**Background**

After knee surgery, patients repeat slow bending and stretching exercises for weeks, and a therapist has to guide the leg by hand. A rehabilitation laboratory needs a powered knee orthosis: a brace worn on the right leg that moves the knee or helps the patient move it. It is used indoors, in dry rooms at about 23 °C. It connects by cable to a separate 24 V table unit, which holds the fuse and stop button.

**Goals**

- Move the knee from straight to 120° of bend, with fixed end stops that don't rely on electronics.
- Give 18 Nm for a 30-minute session from cold, 30 Nm at peak, and up to 60°/s.
- Lift the shank and foot of a 100 kg patient: 6 kg acting 0.25 m from the knee.
- Without power, let the patient bend the knee by hand, and let a raised leg sink rather than drop.
- Weigh no more than 2.1 kg as worn.

**Constraints**

- Supply: 24 V, at most 140 W.
- Reach: at most 320 mm above the knee axis and 280 mm below it.
- Projection from the skin on the outer side: at most 90 mm, and at most 60 mm within 40 mm of the knee axis, where the therapist's hand works. No hard joint between the knees.
- The first set fits a thigh of 450 to 520 mm and a calf of 330 to 380 mm round. Later wearers will differ; the powered part must carry over.
- A 60 N tug on the cable in any direction must not load the plugs on the brace.
- No gap at the moving joint may admit a finger.
- Five a year, made by a small precision workshop. There is no budget for moulds, and whatever fits the leg changes with each patient.

The designer's answer:

**What the leg asks for**

The leg sets the static load: 6 kg × 9.81 × 0.25 m = 14.7 Nm with the shank held out level. The 18 Nm rating covers that with some left for a stiff joint, and 30 Nm is the structural case. At 60°/s, 30 Nm is only 31 W of shaft power. This is a torque problem, not a power problem.

The knee torque also has to enter the leg. My calf straps sit 127 and 200 mm below the knee, so at their mean the calf takes 30 / 0.164 = 183 N. The thigh straps sit at 192 and 252 mm, which gives 135 N. The shells' edges near the knee have to press back against both, so one strap can see more than its share, and I size each thigh strap's anchor for 185 N. Longer cuffs would lower both forces but use up the reach.

**Keeping the motor away from the knee**

The obvious layout puts a flat geared motor on the knee axis. My drum is 46 mm deep with its screws. Shell and liner add 9.5 mm, and a calf arm with its clearances 7 mm, so it would end 62.5 mm from the skin, over the limit of 60 beside the knee. So I move the actuator 113 mm up the thigh and carry its torque down in a thin gear case. The drum then ends about 80 mm from the skin, where 90 is allowed, and the pivot 53 mm.

The distance also gives me a second reduction. With 6:1 alone, a motor of 0.19 Nm/A would need over 26 A for 30 Nm. With another 3:1 it needs 30 / (0.19 × 18 × 0.85) = 10.3 A, and 6.2 A at 18 Nm. The motor is rated for 12 A and the driver limits it to 10.5 A.

For the way down I weigh a toothed belt against gears. At the knee wheel's 22.5 mm pitch radius, 30 Nm is 1,330 N. A 10 mm belt that bends round a 15 mm pulley won't carry that, and it needs a tensioner. Four spur gears in line will: 12, 33, 33 and 36 teeth of module 1.25, 10 mm wide. Force over width and module is 107 MPa; a form factor of 3 to 4 puts the tooth roots at roughly 320 to 430 MPa. That calls for case-hardened 16MnCr5.

A worm would hold the leg without power, but it would also lock the patient in. Spur gears can be driven backwards.

**The actuator**

The 6:1 planetary set sits inside the stator's 58 mm bore, so the gears add no length behind the motor. Sun, planets and ring have 12, 24 and 60 teeth of module 0.8. One crossed roller ring, 50 × 61 × 5 mm, carries the output. Its seats are 0.1 mm shorter than the ring, so the screws clamp the bearing first.

The pinion stands between its own bearing and the output flange. Case and lid hold both ends of the idler pins and of the knee shaft. Each idler pin carries two tooth forces, 2.7 kN, which I don't want on an overhung pin.

Stator adapter, rotor hub and carrier are turned from 7075, and the two housings from 6061. The ring gear is open at both ends so that its teeth can be broached through. The gear case is milled from a block with all its seats in one set-up, because the gear centres depend on them. Its walls are 1.8 mm, to save mass.

**Stops, power loss and heat**

I keep only 17 teeth of the knee gear. The ends of that 170° sector meet a 70° block in the case, which leaves exactly 120° of travel. The faces overlap from 19 to 20.9 mm radius over 10 mm of width. At 30 Nm that is 1,500 N on 19 mm², or 79 MPa, far below the 500 or so at which 7075-T6 yields.

There is no holding brake. When supply or stop line is lost, transistors load the motor phases with resistors. I estimate 6 Nm of drag at 60°/s, so the patient can step and a raised leg sinks in about a second. The drag is limited to about 26 Nm.

Heat sets the duty. The winding loses about 12 W at 18 Nm. If the closed drum has 4.5 K/W to the room, the steady rise would be 54 K. So 18 Nm is a session rating, and a cut-out stops the drive when the housing reaches 50 °C. At 11 Nm the loss falls to 12 × (11/18)² = 4.5 W and the rise to 20 K. The driver's own 1.4 W makes it about 27 K, all that the cut-out allows, so running without limit isn't shown until the 4.5 K/W is measured.

**Shells that belong to the patient**

The shells change with each wearer and there are no moulds, so both are sintered from PA12. The drive carries over: once the tether's tie is cut, four M4 screws release the thigh shell and three the calf shell.

The thigh shell wraps the back of the thigh and the calf shell the shin, with straps closing the other sides. Raising the leg loads the thigh shell and the calf straps; bending it loads the other pair. The inner side has no hinge, so all the torque enters the thigh shell on its outer side and runs up its outer rear corner. I swell the 5 mm wall there into a spine, about 11 mm thick in all at the lower strap and 9 mm at the upper.

A 7075 tongue, 5 × 19 mm, carries the torque into the calf shell. Bent edgewise it sees 30,000 / 300 = 100 MPa. The calf's 183 N also acts about 105 mm inward of it, which is 19 Nm of twist; if the tongue took that alone, it would add about 145 MPa of shear. Together they make √(100² + 3 × 145²) = 270 MPa, which 7075-T6 bears with its yield near 500; a printed arm of that section would fail. Three 4 mm dowels on a 17 mm circle bring it the torque, so its screws only clamp it against the twist.

Liners are 4 mm faced foam on hook-and-loop. They peel off for washing and bare the screws. The strap loops are welded stainless wire that swivels to the pull. No screw pierces the webbing.

The drive housing and tray are also PA12, and the drum's cover is printed in PETG. The calf arm swings in a slot 7.5 mm high, too low for a finger.

**Wires**

Nothing crosses the knee. A magnet in the end of the knee shaft turns in front of a sensor board fixed to the case; a second magnet gives the rotor angle. The driver board sits on the rear housing, under the drum's cover.

The five tether leads share one bonded sleeve, which a cable tie clamps to an eye on the thigh shell. The leads arch slack above it, so the plugs on the driver board see no pull while the tie grips. At 60 N sideways, about 9 mm from the root, the 10 × 4 mm eye sees 540 / 26.7 = 20 MPa, about half of what PA12 bears.

**Building and servicing it**

The planet set and the rotor are built on the bench. The rotor is pressed into the adapter while a tube backs its bearing; the planets then slide into mesh by hand. Next come front housing, rear housing and driver. The gear case takes pins, pinion, knee shaft and idlers, is greased and closed with liquid gasket, and the actuator is screwed to its lid. Tongue, sensor, covers and cuffs follow. The tether is tied last. To free it from the shell, the tie is cut.

**Check against the brief**

- Range 0 to 120° with fixed stops: met.
- 30 Nm peak: not shown yet, 10.3 A against a limit of 10.5 A. That margin is thin and depends on 85% efficiency, which must be measured. Below 84%, the driver's limit must rise toward the motor's 12 A.
- 60°/s: met. The rotor turns at 180 rpm, where its back-voltage is about 4 V of the 24.
- 18 Nm for 30 minutes: to be tested, since the thermal figures are estimates. The cut-out allows only half of the steady 54 K, so the drum's warm-up over the session must be worked out first.
- 6 kg leg: lifted. It takes 14.7 Nm, and the brace's own calf side, about 0.56 kg, adds some 0.7 Nm, against 18 Nm. It can't be held out level without a time limit, because the estimated continuous rating is 11 Nm.
- Movable by hand, and sinking without power: to be tested. It also has to be calculated how long their capacitor keeps the braking transistors on.
- Mass 2.1 kg: missed. I estimate 2.4 kg, mostly on the thigh side. Before release, thigh shell and drive must lose 0.3 kg and have their strength, twist and heating worked out again, or the buyer must accept 2.4 kg as worn. The model still has both at their full mass, without that saving.
- 24 V and 140 W: met. Shaft power, gear loss and winding loss come to about 70 W at peak.
- Reach: met, 286 mm above the knee and 251 mm below, liners included.
- Projection: met, 80 mm at the drum and 53 mm at the knee, with no joint between the knees.
- Fit: shells and straps suit the stated girths, but the fit in motion is to be tested. With the leg straight, the thigh cuff's axis lies 17 mm ahead of the hinge and the calf cuff's 4 mm behind it. A 4 mm liner can't absorb 21 mm, so both offsets must be set to the wearer's leg in the shells. It's the fit I trust least.
- Drive carries over to other wearers: met.
- 60 N cable tug: to be tested. The eye is strong enough, but the tie's grip relies on assumed friction. If it slips, the sleeve needs a second tie with an eye of its own, as the 4 mm hole takes only one.
- No finger gap: met, 7.5 mm at the arm's slot against the 12 mm standard test finger.
- Five a year without moulds: met, metal parts are machined and plastic ones printed.

One more weakness comes from the one-sided frame. I expect the thigh cuff to twist about 3° at peak torque, and the first shell should be loaded to check it. If it twists more, the spine must be thickened.

design.py (build123d, millimetres) builds the pieces and their assembly, and ends with product, the parts list, where each made piece names the folder of its shop programs. Its other words: bodies: what moves as one, the first standing still; joins: how the copies of a body hold; joints: a tree, each at 0 in the pose drawn; stops: copies that meet at the end of a range; couples: gears, screws, belts and cables; cables: drawn only; order: each copy with the way it comes from, and how far; show: about six seconds of the product at work; stands: false if it is held, hung or bolted down; mounted: what a wall, door or bench holds; carries: the load of its use; yearly: how many are made in a year; spec: the ratings, loads, sizes and flows of such a product; drives: what moves each axis; tools: tool points with their payload. Part 1 of 3:

FILE: design.py
"""Powered knee rehabilitation orthosis for a right leg: two printed cuffs, a flat 6:1 actuator on the thigh and a closed 3:1 spur train down to the knee."""
import math
from collections import namedtuple

from build123d import *


# ---------------------------------------------------------------- skeleton
KNEE_HEIGHT = 109
DRIVE_FACE = -94  # y of the actuator's front face; drive parts have z outward from it and y from the knee to the actuator
DRIVE_LEAN = 4.5
TRAIN_MODULE, PINION_TEETH, IDLER_TEETH, KNEE_TEETH, PINION_CENTRES = 1.25, 12, 33, 36, 28.5  # pinion, two idlers and knee gear in line
IDLERS_Y = [TRAIN_MODULE * (KNEE_TEETH + k * IDLER_TEETH) / 2 for k in (1, 3)]
CENTRES = IDLERS_Y[1] + PINION_CENTRES  # knee to actuator
BAR_SLOPE = 5
THIGH_LEAN, THIGH_AHEAD = 7, 17
CALF_SLOPE, CALF_BEHIND, CALF_INWARD = 15, 4, 7
BENT = 90 + THIGH_LEAN - CALF_SLOPE
FULL_BEND = 120
KNEE_RANGE = (-BENT, FULL_BEND - BENT)
OUTER_SIDE = 270

# ---------------------------------------------------------------- fasteners and fits
# Screws in aluminium and steel go in with medium threadlocker
CLEAR = {2: 2.2, 2.5: 2.7, 3: 3.4, 4: 4.5, 6: 6.6}
PITCH = {2: 0.4, 2.5: 0.45, 3: 0.5, 4: 0.7, 6: 1}
SINK = {3: 6.8, 4: 9}  # countersinks for ISO 10642
WASHER = {4: (4.3, 9, 0.8), 6: (6.4, 12, 1.6)}  # ISO 7089
INSERT = {3: (3, 4, 6), 4: (4, 5, 5)}  # heat-set: thread, outside, length
PRINT_GAP, LEAD_IN = 0.3, 0.3
BEARING_PRESS, JOURNAL_PRESS = 0.01, 0.005  # M7 bores, k5 journals
RING_PRESS, STATOR_GLUE, COMPOUND = 0.09, 0.12, 0.02  # COMPOUND: the play of a slip fit that is set in retaining compound
PIN_PRESS = 0.02  # holes that hold a dowel are reamed this much under its size
PIN_SLIP = 0.02  # holes that slide on over several pins at once are reamed or bored this much over their size
NEEDLE_PLAY = 0.01  # needle cages run on h5 pins in G6 bores

# ---------------------------------------------------------------- actuator, all
MOTOR_D, MOTOR_WAIST, MOTOR_BORE, MOTOR_DEPTH = 101, 92, 88.5, 30.2
FRONT_WALL, LEDGE, LIP = 2.5, 7.3, 1.2
LIP_BORE, RING_RELIEF = 57, 0.6  # housing and adapter bear on the output bearing's outer ring only, and stand clear of its inner one
SPIGOT_D, SPIGOT_DEPTH = 62, 1.5
RIM_CIRCLE, RIM_CLOCK, RIM_THREAD, RIM_AT = 94, 5.5, 9, 18
MOUNT_CIRCLE, MOUNT_THREAD, MOUNT_RING_BORE, MOUNT_RING_TOP = 85, 9, 78, 7.3  # the tap runs out past the ring
ADAPTER_CIRCLE, ADAPTER_FLANGE, ADAPTER_NOSE, ADAPTER_END = 70.6, 77, 64, 25.6
WEB_RECESS, WEB_RECESS_DEPTH = (27, 52), 4  # blind, so that the grease stays with the gears
LEAD_ANGLE, NTC_ANGLE, SENSOR_ANGLE = 150, 270, 320
LEAD_SLOT, LEAD_SLOT_FROM, LEAD_SLOT_DEPTH = 10, 34.5, 7.5  # above the axis, and outside the face that seals on the gear case
OUTPUT_BEARING = (50, 61, 5)  # crossed roller ring RAU5005, on an h5 journal in an H6 bore
NIP = 0.1  # both its seats are this much shorter than the ring, so that the screws bear on the ring first
ROTOR_BEARING = (12, 21, 5)  # 6801-2RS
PILOT_BEARING = (5, 11, 5)  # 685
OUTPUT_TOP, PILOT_AT = LIP + OUTPUT_BEARING[2], 1.4
PILOT_TOP = PILOT_AT + PILOT_BEARING[2]
PILOT_FLOAT = 0.3  # the sun's collar stands clear of the pilot bearing, so that the rotor bearing alone places the rotor along its axis
SUN_COLLAR_AT = PILOT_TOP + PILOT_FLOAT
ROTOR_BEARING_AT, ROTOR_BEARING_SEAT, PILOT_SEAT = 19.6, ROTOR_BEARING[1] - BEARING_PRESS, PILOT_BEARING[1] - BEARING_PRESS
ROTOR_BEARING_TOP = ROTOR_BEARING_AT + ROTOR_BEARING[2]
STATOR_BORE, STATOR_D, STATOR_AT, STATOR_STACK, STATOR_SLOTS, END_TURNS = 58, 81, 9.3, 15, 36, 1.5
ROTOR_D, ROTOR_SEAT, AIR_GAP, POLES = 87, 84.6, 0.3, 42
WEB_AT, WEB_TOP, HUB_TOP, SPOKES, SPOKE_WIDTH, WINDOW_RADII = 26.5, 28.7, 30.5, 6, 6, (13, 37)
ANGLE_MAGNET = (8, 2.5)  # magnetised across; one on the rotor's axis, one on the knee's
MODULE, SUN_TEETH, PLANET_TEETH, RING_TEETH, SHIFT, BACKLASH, PRESSURE_ANGLE, TOOTH_CHAMFER = 0.8, 12, 24, 60, 0.3, 0.06, 20, 0.5
PLANETS = 3
GEAR_RATIO = 1 + RING_TEETH // SUN_TEETH
PLANET_CIRCLE = MODULE * (SUN_TEETH + PLANET_TEETH)
GEARS_AT, GEAR_WIDTH, PLANET_PIN, PLANET_PIN_LENGTH, PLANET_BORE = 8, 8, 5, 16, 8
PLANET_WASHER = (5.1, 10, 0.5)  # DIN 988
RING_D, RING_TIP_D = 54, 46.4
SUN_FROM, SUN_TO, SUN_END, SUN_SHAFT, SUN_COLLAR, CROSS_PIN, CROSS_PIN_LENGTH, CROSS_PIN_AT = 8, 17, 27, 6, 6.6, 2, 10, 20.8
CARRIER_FACE, CARRIER_TOP, CAGE_AT, CAGE_THICK, CAGE_D, CAGE_BORE = LIP + NIP, 7.4, 16.6, 2.5, 45, 14
CAGE_TOP = CAGE_AT + CAGE_THICK
CAGE_POST_CIRCLE, CAGE_POST_D, CAGE_THREAD = 35, 8, 7
OUTPUT_CIRCLE, DOWEL_CIRCLE, DOWEL, DOWEL_LENGTH = 36, 42, 3, 8
FLANGE_D, FLANGE_AT, FLANGE_HUB_D, FLANGE_END, HEX, HEX_PLAY = 54, -0.8, 18, -6, 10, 0.05
LID_AT, LID_TOP, LID_WINDOW = 29.4, 32, 13
BOARD_AT, BOARD_THICK, BOARD_R, BOARD_CIRCLE, BOARD_BOSS_D = 33.4, 1.6, 41, 70, 6
BOARD_TOP = BOARD_AT + BOARD_THICK
BOARD_TAB = [(-12.5, 35), (-12.5, 51), (17, 51), (17, 47), (15.4, 45), (15.4, 35)]
POWER_X, DATA_X, SOCKET_MOUTH, POWER_PIN_Y, POWER_PITCH, POWER_PIN_HOLE = 9.5, -6.5, 52, 39, 5, 1.9
LEAD_SOCKET_R = 35
GAP_PAD, GAP_PAD_AT = (32, 10), (-3, -28.5)  # it ties the chopper's resistors and the cut-out's thermistor to the rear housing
GAP_PAD_THICK, GAP_PAD_RAMP = 1.5, 3
PHASE_PAD_R, PHASE_PITCH, PHASE_HOLE, PIN_RELIEF, RELIEF_ROUND = 38, 3.2, 1.7, 1, 3.5
CHOPPER_RELIEF, BRAKE_RELIEF, BRAKE_RELIEF_AT = (28, 17), (22, 44), (-15, 5)

# ---------------------------------------------------------------- gear case and knee, all
CASE_AT, CASE_FLOOR, CASE_LEDGE, CASE_SEAM, CASE_R, CASE_WALL = -25, -23, -17, -6, 26, 1.8
CASE_LID_TOP, KNEE_BOSS_TOP, KNEE_BOSS_D, SEAT_D, SEAT_BORE, EAR_WIDTH = -3, 2, 44, 68, 43, 11
CASE_BOSS_D, CASE_RIB, CASE_ARM, CASE_THREAD, INNER_ROUND, OUTER_ROUND = 7, 8, 12, 9, 2.6, 5.2
CASE_SCREW_X, CASE_SCREW_Y, CASE_SCREW_CIRCLE, SHELL_SCREW_CIRCLE = 22, (22, 64), 54, 84
TRAIN_AT, TRAIN_WIDTH = -16.5, 10
TRAIN_TOP = TRAIN_AT + TRAIN_WIDTH
PINION_BEARING, PINION_COLLAR, PINION_PROUD, PINION_END = (10, 22, 6), 12.4, 0.3, 0.7  # 6900
IDLER_PIN, IDLER_BORE, IDLER_RECESS, IDLER_WEB, IDLER_FILLET = 10, 13, (18, 31), 3, 1
IDLER_HOLE_TOP = -2.7  # the pins' holes in the lid are blind, so that the grease stays in
IDLER_PIN_LENGTH, IDLER_PRESS, IDLER_VENT = 20, 0.03, 5  # an h5 pin is pressed down to a shoulder in the case; the hole under it lets the air out and a drift in
IDLER_WASHER = (10.1, 16, 0.3)  # DIN 988
KNEE_BEARING, KNEE_SHOULDER, KNEE_LIP_BORE, KNEE_FLOAT = (25, 37, 7), 28.5, 33, 0.1  # 6805-2RS
KNEE_SEAT_AT, KNEE_SEAT_TOP = CASE_LEDGE - KNEE_BEARING[2], CASE_SEAM + KNEE_BEARING[2] + KNEE_FLOAT
KNEE_HOLLOW, KNEE_HOLLOW_TOP, KNEE_END = 21.2, -5, -23.4
KNEE_SCREW_CIRCLE, KNEE_DOWEL, KNEE_DOWEL_LENGTH, KNEE_DOWEL_DEPTH = 17, 4, 10, 5.8  # the dowels lie in blind holes under the pivot cap
SECTOR_TEETH, STOP_R = 17, 19  # the ends of the knee gear's sector meet a block in the case, flat on flat
SECTOR = 360 * SECTOR_TEETH / KNEE_TEETH
STOP_BLOCK = 360 - SECTOR - FULL_BEND
KNEE_MAGNET_AT = -22
TONGUE_AT, TONGUE_THICK, TONGUE_EYE, TONGUE_LINE, TONGUE_HEIGHT, TONGUE_END = 3, 5, 22, -28.5, 19, -145
TONGUE_TOP, TONGUE_SCREWS = TONGUE_AT + TONGUE_THICK, (-85, -110, -135)
SENSOR_SIZE, SENSOR_THICK, SENSOR_SCREW_X, SENSOR_SOCKET_Y, SENSOR_THREAD = (50, 18), 1, 22, 6, 4.6

# ---------------------------------------------------------------- covers
COVER_D, COVER_AT, COVER_TOP, COVER_PEEP_D, COVER_SEAM = 118, 13.3, 43, 4.5, 30
COVER_RIB_D, COVER_RIB_RISE = 24, 2
COVER_WALL, COVER_POST_D = 2, 6.4
HOUSING_R, BOSS_R, NECK_R, HOUSING_TOP = 58, 28, 140, 13
HOUSING_ROOF, HOUSING_WALL, HOUSING_SEAM, HOUSING_LIP, HOUSING_BORE = 10, 3, 2.5, 2, 109  # roof to seam is too low a slot for a finger
HOUSING_POSTS, HOUSING_POST_D = [(30.5, 58), (-30.5, 58)], 8
ARM_SLOT_REACH, ARM_SLOT_ANGLE, ARM_SLOT_LAND_R = 45, 132, 43  # within that radius the rear wall's slanted end is cut off blunt
TRAY_AT, TRAY_WALL, TRAY_SCREWS, TRAY_THREAD = -31, 1.6, [(-12, 22), (12, 22)], 5
TRAY_RECESS, TRAY_POST_D = 2, 10  # its screws lie sunk, so that no warm metal meets the knee
CAP_D, CAP_TOP, CAP_DISH, CAP_LEDGE, CAP_STUB, CAP_PIN_CIRCLE, CAP_PIN_D, CAP_PIN_DEPTH = 32, 14.5, 13.5, 11.2, 19, 17, 3, 1.2

# ---------------------------------------------------------------- cuffs
# The shells are printed to the wearer: these take a thigh of 450 to 520 and a calf of 330 to 380 round, and the straps let out to 600 and 470.
Cone = namedtuple("Cone", "r flare begin end flat")  # radius at the knee's height, half angle, where it begins and ends, and how far it runs on flat
THIGH_R, THIGH_FLARE, THIGH_TOP, THIGH_EDGE, DISC_R = 65, 2.5, 283, 12, 60
THIGH_WALL, DISC_THICK, THIGH_WING, THIGH_LOOP_SCREW = 5, 5.5, 105, 138
# A spine swells the thigh shell's rear outer corner, from the gear case up past both straps: how far it stands out by angle, and its share of that by height.
SPINE = {115: 0, 135: 0, 155: 1, 180: 3, 202: 4.5, 222: 9, 236: 6, 248: 1, 258: 0}
SPINE_TAPER = {30: 1.3, 310: 0.2}
THIGH_STRAP_R, STRAP_SWIVEL, THIGH_HOLE_AT = 74, 1, 224
TIE_EYE_R, TIE_EYE_ANGLE, TIE_EYE_D, TIE_EYE_HOLE = 65, -9, 10, 4  # an eye on the disc's front rim
TIE_EYE_THICK, TIE_EYE_ROUND = 4, 1  # it bears the tether's pull, and its edges are rounded under the tie
THIGH_STRAPS, THIGH_ANCHOR_ANGLE = {"lower": 192, "upper": 252}, 256
CALF_R, CALF_FLARE, CALF_EDGE, CALF_END = 67, 5, 242, -248
CALF_WALL, CALF_WING, CALF_LOOP_SCREW = 5, 406, 12  # the loops lie on the shell, clear of the skin
CALF_STRAP_R, CALF_EDGE_BEND = 56, 20
CALF_STRAPS = {"upper": (-127, 18, 253), "lower": (-200, 5, 243)}  # along the leg, how far its arc is set back, where it begins
BAR_FACE, BAR_TOP, BAR_BOTTOM = 9.6, -14, -43
BAR_WALL, SOCKET_AT = 3.5, -3.5
BAR_OUTLINE = [(-204, BAR_TOP), (-174, BAR_BOTTOM), (-56, BAR_BOTTOM), (-56, BAR_TOP - 2), (-84, BAR_TOP)]
BAR_ROOT, BAR_ROOT_OUTLINE = -60, [(-247, -20), (-215, -60), (-66, -40), (-64, -15), (-106, 12)]
BAR_POCKETS = [(-121, -84, -17.5, 9), (-92, -66, -30, 3)]  # from, to, floor, corner
LINER, LINER_MARGIN, RIM_ROUND = 4, 3, 1.5
WEBBING, STRAP_WIDTH, FOLD_R, SEWN_LAP = 2, 38, 2.2, 18
PAD, PAD_WIDTH, PAD_CORNER, BINDING, BINDING_WIDTH = 4, 56, 12, 1, 5
THIGH_PAD, THIGH_KEEPERS, THIGH_TAB = (295, 428), (309, 331), (342, 385)
CALF_PAD, CALF_KEEPER, CALF_TAB = (18, 140), 28, (50, 100)  # degrees on from the strap's beginning
KEEPER_WIDTH, KEEPER_THICK, TAB_CORNER = 7, 1, 14
ANCHOR_R, ANCHOR_THICK, ANCHOR_WIDTH, ANCHOR_NOSE, ANCHOR_FOOT = 84, 4, 44, 16, 12
ANCHOR_SLOT, ANCHOR_END, ANCHOR_RISE, ANCHOR_LAND, ANCHOR_SEAT = (8, 12), 26, 4.2, 0.4, 4.4  # along the strap from the screw; above the shell
CALF_ANCHOR_WIDTH, CALF_ANCHOR_LAP = 25, 19
SEAM_AT, SEAM_WIDTH, SEAM_DEPTH = 18, 1.2, 0.25  # the row of stitches across a calf anchor draws the webbing in
EYE_PIN, EYE_PIN_LENGTH, EYE_LEAVE, EYE_RUN, EYE_NECK = 4, 36, 14, 13, 10  # a calf anchor leaves its strap's arc, and runs straight to the pin in its sewn eye
EYE_GUSSET = 4  # in the corner of the lower eye's pocket, behind the lip of the slot
LOOP_WIRE, LOOP_WINDOW, LOOP_GAP, LOOP_TILT = 4, STRAP_WIDTH + 2, 9, 12  # a welded steel loop, which swings in its clip to where the strap pulls
CLIP_SHEET, CLIP_WIDTH, CLIP_TAIL, CLIP_REACH, CLIP_EYE = 0.6, 25, 7, 12, 4.2
LOOP_LAND, LAND_MARGIN = 2.5, 2

# ---------------------------------------------------------------- tether
TIE_WIDTH, TIE_THICK, TIE_HEAD, TIE_TURN = 3.6, 1.1, (5.5, 4, 6), 25  # a cable tie through the eye holds the tether
GRIP_D, GRIP_LENGTH, GRIP_SQUEEZE, GRIP_REACH, GRIP_STRANDS = 10, 16, 0.3, 4.5, 4.2  # the sleeve on all five leads that the tie squeezes against the eye
POWER_WIRE, DATA_WIRE, DATA_LAY = 3.5, 1.2, 0.8

# ---------------------------------------------------------------- frames
KNEE = Pos(0, DRIVE_FACE, KNEE_HEIGHT) * Rot(90, 0, 0)
DRIVE = KNEE * Rot(0, 0, -DRIVE_LEAN)
MOTOR = DRIVE * Pos(0, CENTRES)
BAR = KNEE * Rot(0, 0, BAR_SLOPE)
# Cuffs have z up the leg, x to its front and y to its inner side; angles round them count from the front. The thigh's outer side lies flat under the gear case.
THIGH_INWARD = DRIVE_FACE - CASE_AT + DISC_THICK + THIGH_R
THIGH = Pos(0, THIGH_INWARD, KNEE_HEIGHT) * Rot(0, -THIGH_LEAN, 0) * Pos(THIGH_AHEAD, 0) * Rot(-THIGH_FLARE, 0, 0)
CALF = Pos(0, CALF_INWARD, KNEE_HEIGHT) * Rot(0, 90 - CALF_SLOPE, 0) * Pos(-CALF_BEHIND, 0)

FOOT = (Align.CENTER, Align.CENTER, Align.MIN)
HANG = (Align.CENTER, Align.CENTER, Align.MAX)


# ================================================================ helpers
def polar(r, angle):
    return r * math.cos(math.radians(angle)), r * math.sin(math.radians(angle))


def ring(d, count, first=0, centre=(0, 0)):
    """Points evenly spaced on a circle."""
    return [(centre[0] + x, centre[1] + y) for x, y in (polar(d / 2, first + 360 * k / count) for k in range(count))]


def at(points, z):
    return [Pos(x, y, z) for x, y in points]


def under(points, z):
    """Places on a face that looks toward the leg."""
    return [Pos(x, y, z) * Rot(180, 0, 0) for x, y in points]


def radial(angle, r, z):
    """A place on a cuff, with its z pointing away from the leg."""
    return Rot(0, 0, angle) * Pos(r, 0, z) * Rot(0, 90, 0)


def chamfered(corners):
    """(diameter, z[, chamfer]) corners of a turned wall, top to bottom, as plain (diameter, z) points."""
    points = []
    for k, (d, z, *edge) in enumerate(corners):
        if not edge:
            points.append((d, z))
            continue
        for other in (corners[k - 1], corners[(k + 1) % len(corners)]):
            run = math.hypot((other[0] - d) / 2, other[1] - z)
            points.append((d + (other[0] - d) * edge[0] / run, z + (other[1] - z) * edge[0] / run))
    return points


def turned(outside, inside=None):
    """The half section of a turned piece, from its outer and inner walls."""
    inside = inside or [(0, outside[0][1]), (0, outside[-1][1])]
    with BuildSketch(Plane.XZ) as half:
        with BuildLine():
            Polyline(*[(d / 2, z) for d, z in chamfered(outside + inside[::-1])], close=True)
        make_face()
    return half.sketch


def rounded(corners):
    """A flat outline through (x, y, radius) corners."""
    with BuildSketch() as flat:
        with BuildLine():
            Polyline(*[c[:2] for c in corners], close=True)
        make_face()
        for x, y, r in corners:
            if r:
                fillet(flat.vertices().sort_by_distance((x, y, 0))[0], r)
    face = flat.face()
    return face if face.normal_at().Z > 0 else -face


def drilled(places, d, depth):
    """Blind holes that end in the drill's point."""
    with BuildPart() as hole:
        revolve(turned([(d, 0), (d, -depth), (0.01, -depth - 0.18 * d)]), Axis.Z)
    return [place * hole.part for place in places]


def tapped(places, d, depth):
    """Blind threads, with their core holes running three pitches further."""
    return drilled(places, d - PITCH[d], depth + 3 * PITCH[d]) + [place * Solid.make_cylinder(d / 2, depth, Plane.XY.offset(-depth)) for place in places]


def bearing_seat(d, depth, relief_d=0, relief_depth=0):
    """A bore below z = 0 with its lead-in; it is blind, or a smaller one leaves a shoulder."""
    relief = [(relief_d, -depth), (relief_d, -depth - relief_depth)] if relief_d else []
    with BuildPart() as seat:
        revolve(turned([(d + 2 * LEAD_IN, 0), (d, -LEAD_IN), (d, -depth), *relief]), Axis.Z)
    return seat.part


def course(pegs, start, end, tail=0):
    """The way of a band round (x, y, radius) pegs, positive anticlockwise, from one angle on the first to one on the last: (x, y, heading, length, radius) legs."""
    headings = [start + math.copysign(90, pegs[0][2])]
    for a, b in zip(pegs, pegs[1:]):
        headings.append(math.degrees(math.atan2(b[1] - a[1], b[0] - a[0]) - math.asin((b[2] - a[2]) / math.dist(a[:2], b[:2]))))
    headings.append(end + math.copysign(90, pegs[-1][2]))
    touch = lambda peg, heading: tuple(c + v for c, v in zip(peg, polar(peg[2], heading - 90)))
    legs = []
    for k, peg in enumerate(pegs):
        sweep = (headings[k + 1] - headings[k]) * math.copysign(1, peg[2]) % 360
        legs.append((*touch(peg, headings[k]), headings[k], abs(peg[2]) * math.radians(sweep), peg[2]))
        leave = touch(peg, headings[k + 1])
        run = math.dist(leave, touch(pegs[k + 1], headings[k + 1])) if k + 1 < len(pegs) else tail
        if run:
            legs.append((*leave, headings[k + 1], run, 0))
    return legs


def length_of(legs):
    return sum(leg[3] for leg in legs)


def along(legs, s, left=0):
    """The point s along a course, and so far to its left."""
    for x, y, heading, run, r in legs:
        if s <= run + 1e-9:
            break
        s -= run
    steps = [polar(r, heading + 90), polar(left - r, heading + 90 + math.degrees(s / r))] if r else [polar(s, heading), polar(left, heading + 90)]
    return x + steps[0][0] + steps[1][0], y + steps[0][1] + steps[1][1]


def band(legs, thick):
    """The section of a band whose middle follows a course."""
    with BuildSketch() as section:
        with BuildLine():
            for side in (-thick / 2, thick / 2):
                for leg in legs:
                    points = [along([leg], leg[3] * f, side) for f in (0, 0.5, 1)]
                    ThreePointArc(*points) if leg[4] else Line(points[0], points[2])
            for s in (0, length_of(legs)):
                Line(along(legs, s, -thick / 2), along(legs, s, thick / 2))
        make_face()
    return section.sketch


def end_corners(part, legs, s, width):
    """The two edges across a band's thickness at one of its ends."""
    return [part.edges().sort_by(lambda e: (e.center() - Vector(*along(legs, s), z)).length)[0] for z in (-width / 2, width / 2)]


def corners(sketch):
    """The vertices at which the outline in a sketch builder turns sharply."""
    kinks = []
    for wire in sketch.wires():
        edges = wire.order_edges()
        kinks += [b @ 0 for a, b in zip(edges, edges[1:] + edges[:1]) if (a % 1).get_angle(b % 0) > 1]
    return [v for v in sketch.vertices() if any((Vector(v) - kink).length < 1e-4 for kink in kinks)]


def wedge(middle, angle, reach):
    """A fan about the origin."""
    with BuildSketch() as fan:
        Polygon((0, 0), *[polar(reach, middle + angle * k / 4) for k in range(-2, 3)], align=None)
    return fan.sketch


def annulus(bore, outside):
    with BuildSketch() as flat:
        Circle(outside / 2)
        Circle(bore / 2, mode=Mode.SUBTRACT)
    return flat.sketch


def grown(cone, out):
    """The cone that lies so far outside another."""
    return cone._replace(r=cone.r + out / math.cos(math.radians(cone.flare)))


def radius_at(cone, z):
    return cone.r + z * math.tan(math.radians(cone.flare))


def unrolled(cone, angle, z, ahead=0):
    """A point of a cone on its flat pattern, whose y runs up the leg's outer side from the knee's height."""
    cos, sin = polar(1, cone.flare)
    x, y = polar(cone.r / sin + z / cos, 90 - (angle - OUTER_SIDE) * sin)
    return x + ahead, y - cone.r / sin


def rolled(cone, x, y, out=0):
    """A point of the flat pattern on its cone, or so far outside it."""
    cos, sin = polar(1, cone.flare)
    ahead, apex = max(x, 0) if cone.flat else 0, cone.r / sin
    slant, angle = math.hypot(x - ahead, y + apex), OUTER_SIDE + math.degrees(math.atan2(x - ahead, y + apex)) / sin
    return Vector(*polar(slant * sin + out * cos, angle), (slant - apex) * cos - out * sin) + Vector(ahead, 0, 0)


def swept(cone, profile):
    """A section on the outer side, turned round the leg and run on flat."""
    face = Face(Wire.make_polygon(profile))
    with BuildPart() as body:
        revolve(face.rotate(Axis.Z, cone.begin - OUTER_SIDE), Axis.Z, cone.end - cone.begin)
        if cone.flat:
            extrude(face, cone.flat, dir=(1, 0, 0))
    return body.solid()


def limb(cone, low, high):
    """The room inside a cone."""
    return swept(cone._replace(begin=OUTER_SIDE - 360, end=OUTER_SIDE), [(0, 0, low), (0, -radius_at(cone, low), low), (0, -radius_at(cone, high), high), (0, 0, high)])


def trimmed(wall, cone, reach, flat, edge_round=0):
    """Cuts a wall, which lies within reach of a cone, square to that cone, to an outline on its flat pattern."""
    rim = []
    for edge in flat.outer_wire().edges():
        steps = max(6, round(edge.length / 4))
        points = [edge @ (k / steps) for k in range(steps + 1)]
        curves = [Edge.make_spline([rolled(cone, p.X, p.Y, side) for p in points], parameters=list(range(steps + 1))) for side in (-reach, reach)]
        rim.append(Face.make_surface_from_curves(*curves))
    wall = min(wall.split(Shell(rim), Keep.ALL), key=lambda piece: piece.bounding_box().size.Z)
    return wall.fillet(edge_round, max(wall.faces(), key=lambda face: face.area).outer_wire().edges()) if edge_round else wall


def wrapped(cone, thick, flat, edge_round=0):
    """An even wall whose middle is a cone."""
    box = flat.bounding_box()
    low, high = box.min.Y - 15, box.max.Y + 25
    wall = swept(cone, [rolled(cone, 0, y, side * thick / 2) for y, side in ((low, -1), (low, 1), (high, 1), (high, -1))])
    return trimmed(wall, cone, thick, flat, edge_round)


def tooth_outline(module, teeth, shift, root, tip, thinned):
    """Involute teeth, the first on +x: edges as lists of two points (a line) or three (an arc)."""
    pitch, angle = module * teeth / 2, math.radians(PRESSURE_ANGLE)
    base = pitch * math.cos(angle)
    involute = lambda r: math.sqrt(max(r * r / base**2 - 1, 0)) - math.acos(min(base / r, 1))
    half = lambda r: math.degrees((module * (math.pi / 2 + 2 * shift * math.tan(angle)) - thinned) / (2 * pitch) + involute(pitch) - involute(r))
    foot, step, edges = max(root, base), 360 / teeth, []
    flank = (foot, (foot + tip) / 2, tip)
    for middle in (k * step for k in range(teeth)):
        rise, fall = [polar(r, middle - half(r)) for r in flank], [polar(r, middle + half(r)) for r in flank[::-1]]
        gap = [polar(root, middle + a) for a in (half(foot), step / 2, step - half(foot))]
        lead = [[polar(root, middle - half(foot)), rise[0]]] * (root < base)
        trail = [[fall[2], gap[0]]] * (root < base)
        edges += [*lead, rise, [rise[2], polar(tip, middle), fall[0]], fall, *trail, gap]
    return edges


def tip_d(module, teeth, shift):
    return module * (teeth + 2 + 2 * shift)


def gear(edges):
    with BuildSketch() as teeth:
        with BuildLine():
            add([Edge.make_three_point_arc(*e) if len(e) == 3 else Edge.make_line(*e) for e in edges])
        make_face()
    return teeth.sketch


def tooth_gaps(module, teeth, shift):
    """What the hob takes from a blank."""
    tip = tip_d(module, teeth, shift) / 2
    with BuildSketch() as gaps:
        Circle(tip + 1)
        add(gear(tooth_outline(module, teeth, shift, module * (teeth / 2 - 1.25 + shift), tip + 0.05, BACKLASH)), mode=Mode.SUBTRACT)
    return gaps.sketch


def meshed(clock, teeth, mate):
    """Where a tooth of the next gear up the train stands."""
    return (270 + (180 - (clock - 90) * teeth) / mate) % (360 / mate)


def pear(inset=0):
    """The outline of the drive housing, round the knee and the actuator: straight in front, hollow behind."""
    small, large, neck = BOSS_R - inset, HOUSING_R - inset, NECK_R + inset
    lean = math.degrees(math.asin((HOUSING_R - BOSS_R) / CENTRES))
    y = ((NECK_R + BOSS_R) ** 2 - (NECK_R + HOUSING_R) ** 2 + CENTRES**2) / (2 * CENTRES)
    hollow, top = Vector(-math.sqrt((NECK_R + BOSS_R) ** 2 - y * y), y), Vector(0, CENTRES)
    a, b = Vector(polar(small, -lean)), top + Vector(polar(large, -lean))
    c, d = top + (hollow - top).normalized() * large, hollow.normalized() * small
    with BuildSketch() as outline:
        with BuildLine():
            Line(a, b)
            ThreePointArc(b, (0, CENTRES + large), c)
            RadiusArc(c, d, neck)
            ThreePointArc(d, (0, -small), a)
        make_face()
    return outline.sketch


def lifted(sketch, z):
    return sketch.moved(Pos(0, 0, z))


SUN_GEAR, PLANET_GEAR = (MODULE, SUN_TEETH, SHIFT), (MODULE, PLANET_TEETH, -SHIFT)
PINION_GEAR, IDLER_GEAR, KNEE_GEAR = (TRAIN_MODULE, PINION_TEETH, SHIFT), (TRAIN_MODULE, IDLER_TEETH, 0), (TRAIN_MODULE, KNEE_TEETH, 0)
SECTOR_CLOCK = 90 + FULL_BEND / 2 - BENT  # the sector faces its idler halfway through the range
IDLER_CLOCKS = [meshed(SECTOR_CLOCK, KNEE_TEETH, IDLER_TEETH)]
IDLER_CLOCKS += [meshed(IDLER_CLOCKS[0], IDLER_TEETH, IDLER_TEETH)]
OUTPUT_CLOCK = meshed(IDLER_CLOCKS[1], IDLER_TEETH, PINION_TEETH)
PLANET_CLOCK = (180 - RING_TEETH * OUTPUT_CLOCK) / PLANET_TEETH
HUB, GEARS, ROTOR = DRIVE * Rot(0, 0, SECTOR_CLOCK), MOTOR * Rot(0, 0, OUTPUT_CLOCK), MOTOR * Rot(0, 0, GEAR_RATIO * OUTPUT_CLOCK)

ACTUATOR_AXIS, IDLER_AXES = (0, CENTRES), [(0, y) for y in IDLERS_Y]
LID_SCREWS, COVER_SCREWS = ring(RIM_CIRCLE, 3, RIM_CLOCK), ring(RIM_CIRCLE, 3, RIM_CLOCK + 60)
MOUNT_HOLES, MOUNT_SCREWS = ring(MOUNT_CIRCLE, 4, 45), ring(MOUNT_CIRCLE, 4, 45, ACTUATOR_AXIS)
ADAPTER_SCREWS = ring(ADAPTER_CIRCLE, 6)
PLANET_PINS, CAGE_POSTS = ring(PLANET_CIRCLE, PLANETS), ring(CAGE_POST_CIRCLE, PLANETS, 60)
OUTPUT_DOWELS, OUTPUT_SCREWS = ring(DOWEL_CIRCLE, 3), ring(OUTPUT_CIRCLE, 6, 30)
BOARD_SCREWS = ring(BOARD_CIRCLE, 4, 30)
POWER_PINS = ring(POWER_PITCH, 2, 0, (POWER_X, POWER_PIN_Y))
PHASE_HOLES = [tuple(Vector(PHASE_PAD_R, k * PHASE_PITCH).rotate(Axis.Z, LEAD_ANGLE))[:2] for k in (-1, 0, 1)]
SHELL_SCREWS = ring(SHELL_SCREW_CIRCLE, 4, 0, ACTUATOR_AXIS)
SIDE_SCREWS, SEAT_SCREWS = [(side * CASE_SCREW_X, y) for y in CASE_SCREW_Y for side in (1, -1)], ring(CASE_SCREW_CIRCLE, 4, 0, ACTUATOR_AXIS)[:3]
STOP_SCREW = (0, -CASE_SCREW_X)
CASE_SCREWS = [(SIDE_SCREWS, CASE_LID_TOP), (SEAT_SCREWS, -SPIGOT_DEPTH), ([STOP_SCREW], KNEE_BOSS_TOP)]  # and the face in which each head is sunk
KNEE_SCREWS, KNEE_DOWELS = ring(KNEE_SCREW_CIRCLE, 3), ring(KNEE_SCREW_CIRCLE, 3, 60)
EYE_SCREWS, EYE_DOWELS = [ring(KNEE_SCREW_CIRCLE, 3, first + SECTOR_CLOCK - DRIVE_LEAN - BAR_SLOPE) for first in (0, 60)]
TONGUE_HOLES = [(x, TONGUE_LINE) for x in TONGUE_SCREWS]
CAP_PINS = ring(CAP_PIN_CIRCLE, 2, 95)
SENSOR_SCREWS = ring(2 * SENSOR_SCREW_X, 2)


# ================================================================ actuator
FRONT_HOUSING = ([(MOTOR_D + 1, MOTOR_DEPTH), (MOTOR_D + 1, RIM_AT), (MOTOR_WAIST, RIM_AT), (MOTOR_WAIST, 0, 0.5), (SPIGOT_D - 0.03, 0), (SPIGOT_D - 0.03, 0.1 - SPIGOT_DEPTH, LEAD_IN)],
                 [(MOTOR_BORE, MOTOR_DEPTH, 0.3), (MOTOR_BORE, MOUNT_RING_TOP), (MOUNT_RING_BORE, MOUNT_RING_TOP, 0.3), (MOUNT_RING_BORE, FRONT_WALL),
                  (ADAPTER_NOSE, FRONT_WALL, 0.3), (ADAPTER_NOSE, LIP), (LIP_BORE, LIP), (LIP_BORE, 0.1 - SPIGOT_DEPTH)])


def lead_slot():
    """The way out for the three phase leads and the thermistor's pair."""
    with BuildSketch() as slot:
        with PolarLocations(LEAD_SLOT_FROM, 1, LEAD_ANGLE):
            RectangleRounded(24, LEAD_SLOT, 3.5, align=(Align.MIN, Align.CENTER))
    return slot.sketch


def rim_outline():
    """The rim is cut back to the waist between its six screws."""
    with BuildSketch() as outline:
        Circle(MOTOR_WAIST / 2)
        with Locations(LID_SCREWS + COVER_SCREWS):
            Circle((MOTOR_D - RIM_CIRCLE) / 2)
        fillet(corners(outline), OUTER_ROUND)
    return outline.sketch


def make_front_housing():
    with BuildPart() as part:
        revolve(turned(*FRONT_HOUSING), Axis.Z)
        extrude(lifted(rim_outline(), MOTOR_DEPTH), -2 * MOTOR_DEPTH, mode=Mode.INTERSECT)
        add(tapped(at(LID_SCREWS + COVER_SCREWS, MOTOR_DEPTH), 3, RIM_THREAD), mode=Mode.SUBTRACT)
        with Locations(under(ADAPTER_SCREWS, 0)):
            CounterSinkHole(CLEAR[3] / 2, SINK[3] / 2, LEDGE, 90)
        add(tapped(under(MOUNT_HOLES, 0), 4, MOUNT_THREAD), mode=Mode.SUBTRACT)
        extrude(lead_slot(), LEAD_SLOT_DEPTH, mode=Mode.SUBTRACT)
    return part.part


ADAPTER_FACE = FRONT_WALL + NIP
ADAPTER = ([(STATOR_BORE - STATOR_GLUE, ADAPTER_END, 0.5), (STATOR_BORE - STATOR_GLUE, STATOR_AT), (63, STATOR_AT), (63, LEDGE), (ADAPTER_FLANGE, LEDGE, 0.3),
            (ADAPTER_FLANGE, ADAPTER_FACE, 0.3), (ADAPTER_NOSE - 0.04, ADAPTER_FACE), (ADAPTER_NOSE - 0.04, LIP + 0.2, 0.3)],
           [(18, ADAPTER_END), (18, ROTOR_BEARING_TOP), (ROTOR_BEARING_SEAT, ROTOR_BEARING_TOP), (ROTOR_BEARING_SEAT, ROTOR_BEARING_AT, 0.3), (50, ROTOR_BEARING_AT),
            (50, CAGE_AT), (RING_D, CAGE_AT), (RING_D, OUTPUT_TOP + RING_RELIEF, 0.3), (LIP_BORE, OUTPUT_TOP + RING_RELIEF), (LIP_BORE, OUTPUT_TOP),
            (OUTPUT_BEARING[1], OUTPUT_TOP), (OUTPUT_BEARING[1], LIP + 0.2, 0.3)])


def make_stator_adapter():
    with BuildPart() as part:
        revolve(turned(*ADAPTER), Axis.Z)
        with Locations(at(ADAPTER_SCREWS, LEDGE)):
            Hole(1.5, LEDGE)
        extrude(lifted(annulus(*WEB_RECESS), ADAPTER_END), -WEB_RECESS_DEPTH, mode=Mode.SUBTRACT)
        extrude(lead_slot(), LEAD_SLOT_DEPTH, mode=Mode.SUBTRACT)
    return part.part


REAR_HOUSING = ([(BOARD_CIRCLE + BOARD_BOSS_D + 2, BOARD_AT), (BOARD_CIRCLE + BOARD_BOSS_D + 2, LID_TOP), (MOTOR_D, LID_TOP, 0.5), (MOTOR_D, MOTOR_DEPTH),
                 (MOTOR_BORE - 0.05, MOTOR_DEPTH), (MOTOR_BORE - 0.05, LID_AT, 0.3)],
                [(LID_WINDOW, BOARD_AT), (LID_WINDOW, LID_AT, 0.3)])


def pin_reliefs():
    """Room under the board for the soldered pins of the sockets and the phase leads, for the chopper's resistors on their pad, and for the brake's transistors and resistors."""
    with BuildSketch() as reliefs:
        with Locations((2, 46)):
            RectangleRounded(28, 22, RELIEF_ROUND)
        with PolarLocations(PHASE_PAD_R, 1, LEAD_ANGLE):
            RectangleRounded(8, 14, RELIEF_ROUND)
        with Locations((0, GAP_PAD_AT[1])):
            RectangleRounded(*CHOPPER_RELIEF, RELIEF_ROUND)
        with Locations(BRAKE_RELIEF_AT):
            RectangleRounded(*BRAKE_RELIEF, RELIEF_ROUND)
    return reliefs.sketch


def make_rear_housing():
    with BuildPart() as part:
        revolve(turned(*REAR_HOUSING), Axis.Z)
        split(bisect_by=Plane.XY.offset(LID_TOP), keep=Keep.BOTTOM)
        with Locations(at(BOARD_SCREWS, LID_TOP)):
            Cylinder(BOARD_BOSS_D / 2, BOARD_AT - LID_TOP, align=FOOT)
            Hole(1.25)
        with Locations(at(LID_SCREWS + COVER_SCREWS, LID_TOP)):
            Hole(CLEAR[3] / 2)
        extrude(lifted(pin_reliefs(), LID_TOP), -PIN_RELIEF, mode=Mode.SUBTRACT)
    return part.part


ROTOR_HUB = ([(11, HUB_TOP, 0.3), (11, WEB_TOP), (ROTOR_SEAT - 0.05, WEB_TOP, 0.3), (ROTOR_SEAT - 0.05, WEB_AT, 0.3), (14.5, WEB_AT), (14.5, ROTOR_BEARING_TOP),
              (ROTOR_BEARING[0] + JOURNAL_PRESS, ROTOR_BEARING_TOP), (ROTOR_BEARING[0] + JOURNAL_PRESS, SUN_TO, 0.3)],
             [(ANGLE_MAGNET[0] + 0.1, HUB_TOP, 0.3), (ANGLE_MAGNET[0] + 0.1, HUB_TOP - ANGLE_MAGNET[1]), (SUN_SHAFT, HUB_TOP - ANGLE_MAGNET[1]), (SUN_SHAFT, SUN_TO, 0.3)])


def rotor_windows():
    with BuildSketch() as windows:
        Circle(WINDOW_RADII[1])
        Circle(WINDOW_RADII[0], mode=Mode.SUBTRACT)
        with PolarLocations(WINDOW_RADII[1] / 2, SPOKES):
            Rectangle(WINDOW_RADII[1] + 2, SPOKE_WIDTH, mode=Mode.SUBTRACT)
        fillet(windows.vertices(), 3.5)
    return windows.sketch


def make_rotor_hub():
    with BuildPart() as part:
        revolve(turned(*ROTOR_HUB), Axis.Z)
        extrude(lifted(rotor_windows(), WEB_AT), WEB_TOP - WEB_AT, mode=Mode.SUBTRACT)
        with Locations(radial(0, 0, CROSS_PIN_AT)):
            Hole(CROSS_PIN / 2, ROTOR_BEARING[0])
    return part.part


# The sun's shaft slides into the hub and is turned until the spring pin enters; both its journals are set in retaining compound, so the hub is not swollen under its bearing.
SUN = [(SUN_SHAFT - COMPOUND, SUN_END, 0.4), (SUN_SHAFT - COMPOUND, SUN_TO), (tip_d(*SUN_GEAR), SUN_TO), (tip_d(*SUN_GEAR), SUN_FROM, 2 * TOOTH_CHAMFER), (SUN_COLLAR, SUN_FROM),
       (SUN_COLLAR, SUN_COLLAR_AT), (PILOT_BEARING[0] - COMPOUND, SUN_COLLAR_AT), (PILOT_BEARING[0] - COMPOUND, PILOT_AT + 0.3, 0.3)]


def make_sun_gear():
    with BuildPart() as part:
        revolve(turned(SUN), Axis.Z)
        extrude(tooth_gaps(*SUN_GEAR), SUN_END, mode=Mode.SUBTRACT)
        with Locations(radial(0, 0, CROSS_PIN_AT)):
            Hole(CROSS_PIN / 2, SUN_SHAFT)
    return part.part


def wheel_blank(teeth, width, bore):
    """A wheel that runs on needles, with a lead-in on its teeth and its bore."""
    return [(tip_d(*teeth), z, TOOTH_CHAMFER) for z in (width, 0)], [(bore + NEEDLE_PLAY, z, LEAD_IN) for z in (width, 0)]


PLANET = wheel_blank(PLANET_GEAR, GEAR_WIDTH, PLANET_BORE)


def make_planet_gear():
    with BuildPart() as part:
        revolve(turned(*PLANET), Axis.Z)
        extrude(tooth_gaps(*PLANET_GEAR), GEAR_WIDTH, mode=Mode.SUBTRACT)
    return part.part


# The ring's outside has a straight knurl, which bites into the adapter in any position.
RING_GEAR = ([(RING_D + RING_PRESS, CAGE_AT, 0.4), (RING_D + RING_PRESS, GEARS_AT, 0.3)], [(RING_TIP_D - 0.4, CAGE_AT), (RING_TIP_D - 0.4, GEARS_AT, 2 * TOOTH_CHAMFER)])
RING_SPACES = tooth_outline(MODULE, RING_TEETH, -SHIFT, RING_TIP_D / 2, MODULE * (RING_TEETH / 2 + 1.25 - SHIFT), -BACKLASH)


def make_ring_gear():
    with BuildPart() as part:
        revolve(turned(*RING_GEAR), Axis.Z)
        extrude(gear(RING_SPACES), CAGE_AT, mode=Mode.SUBTRACT)
    return part.part


CARRIER = ([(CAGE_D, CAGE_AT), (CAGE_D, CARRIER_TOP), (53, CARRIER_TOP, 0.3), (53, OUTPUT_TOP), (OUTPUT_BEARING[0], OUTPUT_TOP), (OUTPUT_BEARING[0], CARRIER_FACE, 0.3)],
           [(9, CAGE_AT), (9, PILOT_TOP), (PILOT_SEAT, PILOT_TOP), (PILOT_SEAT, CARRIER_FACE, 0.3)])


def make_planet_carrier():
    with BuildPart() as part:
        revolve(turned(*CARRIER), Axis.Z)
        split(bisect_by=Plane.XY.offset(CARRIER_TOP), keep=Keep.BOTTOM)
        for points, d in ((PLANET_PINS, PLANET_PIN - PIN_PRESS), (OUTPUT_DOWELS, DOWEL - PIN_PRESS), (OUTPUT_SCREWS, 3)):
            with Locations(at(points, CARRIER_TOP)):
                Hole(d / 2)
        with Locations(at(CAGE_POSTS, CARRIER_TOP)):
            Cylinder(CAGE_POST_D / 2, CAGE_AT - CARRIER_TOP, align=FOOT)
        add(tapped(at(CAGE_POSTS, CAGE_AT), 3, CAGE_THREAD), mode=Mode.SUBTRACT)
    return part.part


def make_carrier_plate():
    with BuildPart() as part:
        with BuildSketch():
            Circle(CAGE_D / 2)
            Circle(CAGE_BORE / 2, mode=Mode.SUBTRACT)
        extrude(amount=CAGE_THICK)
        with Locations(at(PLANET_PINS, CAGE_THICK)):
            Hole((PLANET_PIN + PIN_SLIP) / 2)
        with Locations(at(CAGE_POSTS, CAGE_THICK)):
            CounterSinkHole(CLEAR[3] / 2, SINK[3] / 2, None, 90)
    return part.part


# The flange clamps the output bearing's inner ring; three dowels bring it the carrier's torque, and its hexagon passes that to the pinion.
OUTPUT_FLANGE = ([(FLANGE_D, LIP, 0.3), (FLANGE_D, FLANGE_AT, 0.3), (FLANGE_HUB_D, FLANGE_AT), (FLANGE_HUB_D, FLANGE_END, 0.5)], [(HEX - 0.2, LIP), (HEX - 0.2, FLANGE_END, 1)])


def hexagon(across):
    with BuildSketch() as section:
        RegularPolygon(across / 2, 6, major_radius=False)
    return section.sketch


def make_output_flange():
    with BuildPart() as part:
        revolve(turned(*OUTPUT_FLANGE), Axis.Z)
        extrude(lifted(hexagon(HEX), FLANGE_END), LIP - FLANGE_END, mode=Mode.SUBTRACT)
        for points, d in ((OUTPUT_SCREWS, CLEAR[3]), (OUTPUT_DOWELS, DOWEL + PIN_SLIP)):
            with Locations(at(points, LIP)):
                Hole(d / 2)
    return part.part


def driver_outline():
    with BuildSketch() as outline:
        Circle(BOARD_R)
        Polygon(*BOARD_TAB[::-1], align=None)
        fillet([v for v in outline.vertices() if v.Y > 1], 1)
    return outline.sketch


def make_driver_board():
    with BuildPart() as part:
        extrude(driver_outline(), BOARD_THICK)
        with Locations(BOARD_SCREWS):
            Hole(CLEAR[2.5] / 2)
        for points, d in ((POWER_PINS, POWER_PIN_HOLE), (PHASE_HOLES, PHASE_HOLE)):
            with Locations(points):
                Hole(d / 2)
    return part.part

def make_actuator_cover():
    with BuildPart() as part:
        inner, roof = COVER_D - 2 * COVER_WALL, COVER_TOP - COVER_WALL
        seam = [(COVER_D, COVER_SEAM + 0.6), (COVER_D - 1, COVER_SEAM), (COVER_D, COVER_SEAM - 0.6)]
        revolve(turned([(COVER_D, COVER_TOP, 1), *seam, (COVER_D, COVER_AT)]), Axis.Z)
        with Locations((0, (COVER_RIB_D - COVER_D) / 2 - COVER_RIB_RISE, COVER_AT)):  # a low rib down the side toward the knee
            rib = Cylinder(COVER_RIB_D / 2, COVER_TOP - 1.2 - COVER_AT, align=FOOT, mode=Mode.PRIVATE)
        add(rib.solid().chamfer(COVER_RIB_RISE + 0.6, None, rib.edges().group_by(Axis.Z)[-1]))
        revolve(turned([(inner, roof, 1), (inner, COVER_AT)]), Axis.Z, mode=Mode.SUBTRACT)
        with Locations(at(COVER_SCREWS, LID_TOP)):
            Cylinder(COVER_POST_D / 2, roof - LID_TOP, align=FOOT)
            Hole(CLEAR[3] / 2)
        with Locations(at(LID_SCREWS, COVER_TOP)):
            Hole(COVER_PEEP_D / 2)
        with BuildSketch(Plane.XZ.offset(-SOCKET_MOUTH + 3)):  # windows for the two plugs, with sloping sills that print unsupported
            for x, width in ((POWER_X, 12), (DATA_X, 10)):
                with Locations((x, 0)):
                    Polygon((-width / 2, roof), (-width / 2, BOARD_TOP - 0.5), (-1.5, BOARD_TOP + 1 - width / 2), (1.5, BOARD_TOP + 1 - width / 2),
                            (width / 2, BOARD_TOP - 0.5), (width / 2, roof), align=None)
        extrude(amount=-10, mode=Mode.SUBTRACT)
    return part.part


# ================================================================ gear train and knee
# The pinion stands between its own bearing and the output flange, and idlers and knee gear are carried by case and lid: nothing is overhung.
PINION_AT, PINION_TOP, PINION_JOURNAL = TRAIN_AT - PINION_PROUD, TRAIN_TOP + PINION_PROUD, PINION_BEARING[0] + 2 * JOURNAL_PRESS  # k6
PINION = [(HEX + 1.2, PINION_END, 0.8), (HEX + 1.2, PINION_TOP), (tip_d(*PINION_GEAR), PINION_TOP, TOOTH_CHAMFER), (tip_d(*PINION_GEAR), PINION_AT), (PINION_COLLAR, PINION_AT),
          (PINION_COLLAR, CASE_LEDGE), (PINION_JOURNAL, CASE_LEDGE), (PINION_JOURNAL, CASE_FLOOR + 0.2, LEAD_IN)]


def make_drive_pinion():
    with BuildPart() as part:
        revolve(turned(PINION), Axis.Z)
        extrude(lifted(tooth_gaps(*PINION_GEAR), PINION_AT), PINION_TOP - PINION_AT, mode=Mode.SUBTRACT)
        with BuildSketch(Plane.XY.offset(PINION_TOP)):
            Circle(HEX)
            add(hexagon(HEX - HEX_PLAY), mode=Mode.SUBTRACT)
        extrude(amount=PINION_END - PINION_TOP, mode=Mode.SUBTRACT)
    return part.part


IDLER, IDLER_RECESS_DEPTH = wheel_blank(IDLER_GEAR, TRAIN_WIDTH, IDLER_BORE), (TRAIN_WIDTH - IDLER_WEB) / 2


def make_idler_gear():
    with BuildPart() as part:
        revolve(turned(*IDLER), Axis.Z)
        extrude(tooth_gaps(*IDLER_GEAR), TRAIN_WIDTH, mode=Mode.SUBTRACT)
        for z in (0, TRAIN_WIDTH - IDLER_RECESS_DEPTH):
            extrude(lifted(annulus(*IDLER_RECESS), z), IDLER_RECESS_DEPTH, mode=Mode.SUBTRACT)
        fillet(part.edges().filter_by(GeomType.CIRCLE).filter_by_position(Axis.Z, IDLER_RECESS_DEPTH, TRAIN_WIDTH - IDLER_RECESS_DEPTH), IDLER_FILLET)
    return part.part


KNEE_JOURNAL = KNEE_BEARING[0] + JOURNAL_PRESS
KNEE_SHAFT = [(KNEE_JOURNAL, TONGUE_AT, 0.5), (KNEE_JOURNAL, CASE_SEAM), (KNEE_SHOULDER, CASE_SEAM), (KNEE_SHOULDER, TRAIN_TOP), (tip_d(*KNEE_GEAR), TRAIN_TOP, TOOTH_CHAMFER),
              (tip_d(*KNEE_GEAR), TRAIN_AT, TOOTH_CHAMFER), (KNEE_SHOULDER, TRAIN_AT), (KNEE_SHOULDER, CASE_LEDGE), (KNEE_JOURNAL, CASE_LEDGE), (KNEE_JOURNAL, KNEE_END, LEAD_IN)]
KNEE_BORE = [(6, TONGUE_AT), (6, KNEE_HOLLOW_TOP), (KNEE_HOLLOW, KNEE_HOLLOW_TOP), (KNEE_HOLLOW, KNEE_END, LEAD_IN)]


def sector_outline():
    """What is left of the knee gear's wheel; it is cut through the middle of two tooth gaps."""
    with BuildSketch() as outline:
        add(wedge(0, SECTOR, CASE_R))
        Circle(KNEE_SHOULDER / 2)
        fillet([v for v in corners(outline) if math.hypot(v.X, v.Y) < STOP_R], 3.1)
    return outline.sketch


def make_knee_gear():
    with BuildPart() as part:
        revolve(turned(KNEE_SHAFT, KNEE_BORE), Axis.Z)
        extrude(lifted(tooth_gaps(*KNEE_GEAR), TRAIN_AT), TRAIN_WIDTH, mode=Mode.SUBTRACT)
        extrude(sector_outline(), -CASE_AT, both=True, mode=Mode.INTERSECT)
        with Locations(KNEE_SCREWS):
            Hole(2)
        add(drilled(at(KNEE_DOWELS, TONGUE_AT), KNEE_DOWEL - PIN_PRESS, KNEE_DOWEL_DEPTH), mode=Mode.SUBTRACT)
    return part.part


# It holds the magnet on the knee's axis, clear of the steel shaft.
MAGNET_PLUG = ([(KNEE_HOLLOW - 0.05, KNEE_END + 5, LEAD_IN), (KNEE_HOLLOW - 0.05, KNEE_END), (KNEE_BEARING[0] - 1, KNEE_END), (KNEE_BEARING[0] - 1, KNEE_SEAT_AT)],
               [(5, KNEE_END + 5), (5, KNEE_MAGNET_AT + ANGLE_MAGNET[1]), (ANGLE_MAGNET[0] + 0.1, KNEE_MAGNET_AT + ANGLE_MAGNET[1]), (ANGLE_MAGNET[0] + 0.1, KNEE_MAGNET_AT, LEAD_IN),
                (17, KNEE_MAGNET_AT), (17, KNEE_SEAT_AT)])


def make_magnet_plug():
    with BuildPart() as part:
        revolve(turned(*MAGNET_PLUG), Axis.Z)
    return part.part


def case_plan(inset=0):
    with BuildSketch() as plan:
        with Locations((0, CENTRES / 2)):
            SlotCenterToCenter(CENTRES, 2 * (CASE_R - inset), rotation=90)
    return plan.sketch


def case_foot():
    """The case with three arms, which are screwed to the thigh shell."""
    with BuildSketch() as outline:
        add(case_plan())
        for end in SHELL_SCREWS[:3]:
            SlotArc(Edge.make_line(ACTUATOR_AXIS, end), CASE_ARM)
        fillet(corners(outline), OUTER_ROUND)
    return outline.sketch


def case_rim():
    with BuildSketch() as outline:
        add(case_plan())
        with Locations(SEAT_SCREWS):
            Circle(CASE_BOSS_D / 2)
        fillet(corners(outline), OUTER_ROUND)
    return outline.sketch


def case_room():
    with BuildSketch() as room:
        add(case_plan(CASE_WALL))
        with Locations(SIDE_SCREWS):
            Circle(CASE_BOSS_D / 2, mode=Mode.SUBTRACT)
        fillet(corners(room), INNER_ROUND)
    return room.sketch


def gear_room():
    """Where the gears run; the stop block stands in it below the knee."""
    with BuildSketch() as block:
        add(wedge(270, STOP_BLOCK, 2 * CASE_R))
        Circle(STOP_R, mode=Mode.SUBTRACT)
    with BuildSketch() as room:
        add(case_room())
        add(block.sketch, mode=Mode.SUBTRACT)
        fillet([v for v in corners(room) if math.hypot(v.X, v.Y) > STOP_R + 1], INNER_ROUND)
    return room.sketch


def floor_pockets():
    """The floor is thinned on both sides of a rib that joins the four bosses."""
    with BuildSketch() as pockets:
        add(case_room())
        with Locations((0, 0)):
            Rectangle(2 * CASE_R, 2 * CASE_SCREW_Y[0] + 2 * CASE_BOSS_D, mode=Mode.SUBTRACT)
        for points, d in ((IDLER_AXES, IDLER_WASHER[1]), ([ACTUATOR_AXIS], PINION_BEARING[1] + 6)):
            with Locations(points):
                Circle(d / 2, mode=Mode.SUBTRACT)
        Rectangle(CASE_RIB, 4 * CENTRES, mode=Mode.SUBTRACT)
        offset(amount=-INNER_ROUND)
        offset(amount=INNER_ROUND)
    return pockets.sketch


PINION_SEAT, PINION_RELIEF = PINION_BEARING[1] - BEARING_PRESS, (18, 0.5)


def make_gear_case():
    with BuildPart() as part:
        extrude(lifted(case_foot(), CASE_AT), CASE_LEDGE - CASE_AT)
        extrude(lifted(case_rim(), CASE_LEDGE), CASE_SEAM - CASE_LEDGE)
        extrude(lifted(gear_room(), CASE_LEDGE), CASE_SEAM - CASE_LEDGE, mode=Mode.SUBTRACT)
        extrude(lifted(floor_pockets(), CASE_FLOOR), CASE_LEDGE - CASE_FLOOR, mode=Mode.SUBTRACT)
        with Locations((0, 0, CASE_LEDGE)):
            add(bearing_seat(KNEE_BEARING[1], CASE_LEDGE - KNEE_SEAT_AT, KNEE_LIP_BORE, KNEE_SEAT_AT - CASE_AT), mode=Mode.SUBTRACT)
        with Locations(at([ACTUATOR_AXIS], CASE_LEDGE)):
            add(bearing_seat(PINION_SEAT, PINION_BEARING[2], *PINION_RELIEF), mode=Mode.SUBTRACT)
        with Locations(at(IDLER_AXES, CASE_LEDGE)):
            add(bearing_seat(IDLER_PIN - IDLER_PRESS, CASE_LEDGE - CASE_FLOOR, IDLER_VENT, CASE_FLOOR - CASE_AT), mode=Mode.SUBTRACT)
        with Locations(at(SHELL_SCREWS, CASE_AT)):
            Cylinder(2, CASE_LEDGE - CASE_AT, align=FOOT, mode=Mode.SUBTRACT)
        add(tapped(at(SIDE_SCREWS + SEAT_SCREWS + [STOP_SCREW], CASE_SEAM), 3, CASE_THREAD), mode=Mode.SUBTRACT)
        add(tapped(under(TRAY_SCREWS, CASE_AT), 3, TRAY_THREAD) + tapped(under(SENSOR_SCREWS, CASE_AT), 2, SENSOR_THREAD), mode=Mode.SUBTRACT)
    return part.part


def lid_seat():
    """The pad under the actuator, with its four ears, and a boss over each idler's pin."""
    with BuildSketch() as seat:
        with Locations(ACTUATOR_AXIS):
            Circle(SEAT_D / 2)
        for end in MOUNT_SCREWS:
            SlotArc(Edge.make_line(ACTUATOR_AXIS, end), EAR_WIDTH)
        with Locations(IDLER_AXES):
            Circle(IDLER_WASHER[1] / 2)
        fillet(corners(seat), OUTER_ROUND)
    return seat.sketch


def lid_boss():
    with BuildSketch() as boss:
        Circle(KNEE_BOSS_D / 2)
        with Locations(STOP_SCREW):
            Circle(CASE_R - CASE_SCREW_X - 0.1)
        fillet(corners(boss), OUTER_ROUND)
    return boss.sketch


def lid_outline():
    with BuildSketch() as outline:
        add([case_plan(), lid_seat()])
        SlotArc(Edge.make_line(*HOUSING_POSTS), HOUSING_POST_D)
    return outline.sketch


def make_gear_case_lid():
    with BuildPart() as part:
        extrude(lifted(lid_outline(), CASE_SEAM), CASE_LID_TOP - CASE_SEAM)
        extrude(lifted(lid_seat(), CASE_LID_TOP), -CASE_LID_TOP)
        extrude(lifted(lid_boss(), CASE_LID_TOP), KNEE_BOSS_TOP - CASE_LID_TOP)
        with Locations(under([(0, 0)], CASE_SEAM)):
            add(bearing_seat(KNEE_BEARING[1], KNEE_SEAT_TOP - CASE_SEAM, KNEE_LIP_BORE, KNEE_BOSS_TOP - KNEE_SEAT_TOP), mode=Mode.SUBTRACT)
        with Locations(ACTUATOR_AXIS):
            add(bearing_seat(SPIGOT_D, SPIGOT_DEPTH, SEAT_BORE, -CASE_SEAM), mode=Mode.SUBTRACT)
        with Locations(under(IDLER_AXES, CASE_SEAM)):
            add(bearing_seat(IDLER_PIN + PIN_SLIP, IDLER_HOLE_TOP - CASE_SEAM), mode=Mode.SUBTRACT)
        for points, d in ((MOUNT_SCREWS, CLEAR[4]), (HOUSING_POSTS, CLEAR[3])):
            with Locations(points):
                Hole(d / 2)
        for points, z in CASE_SCREWS:
            with Locations(at(points, z + SPIGOT_DEPTH)):
                CounterSinkHole(CLEAR[3] / 2, SINK[3] / 2 + SPIGOT_DEPTH, None, 90)
    return part.part
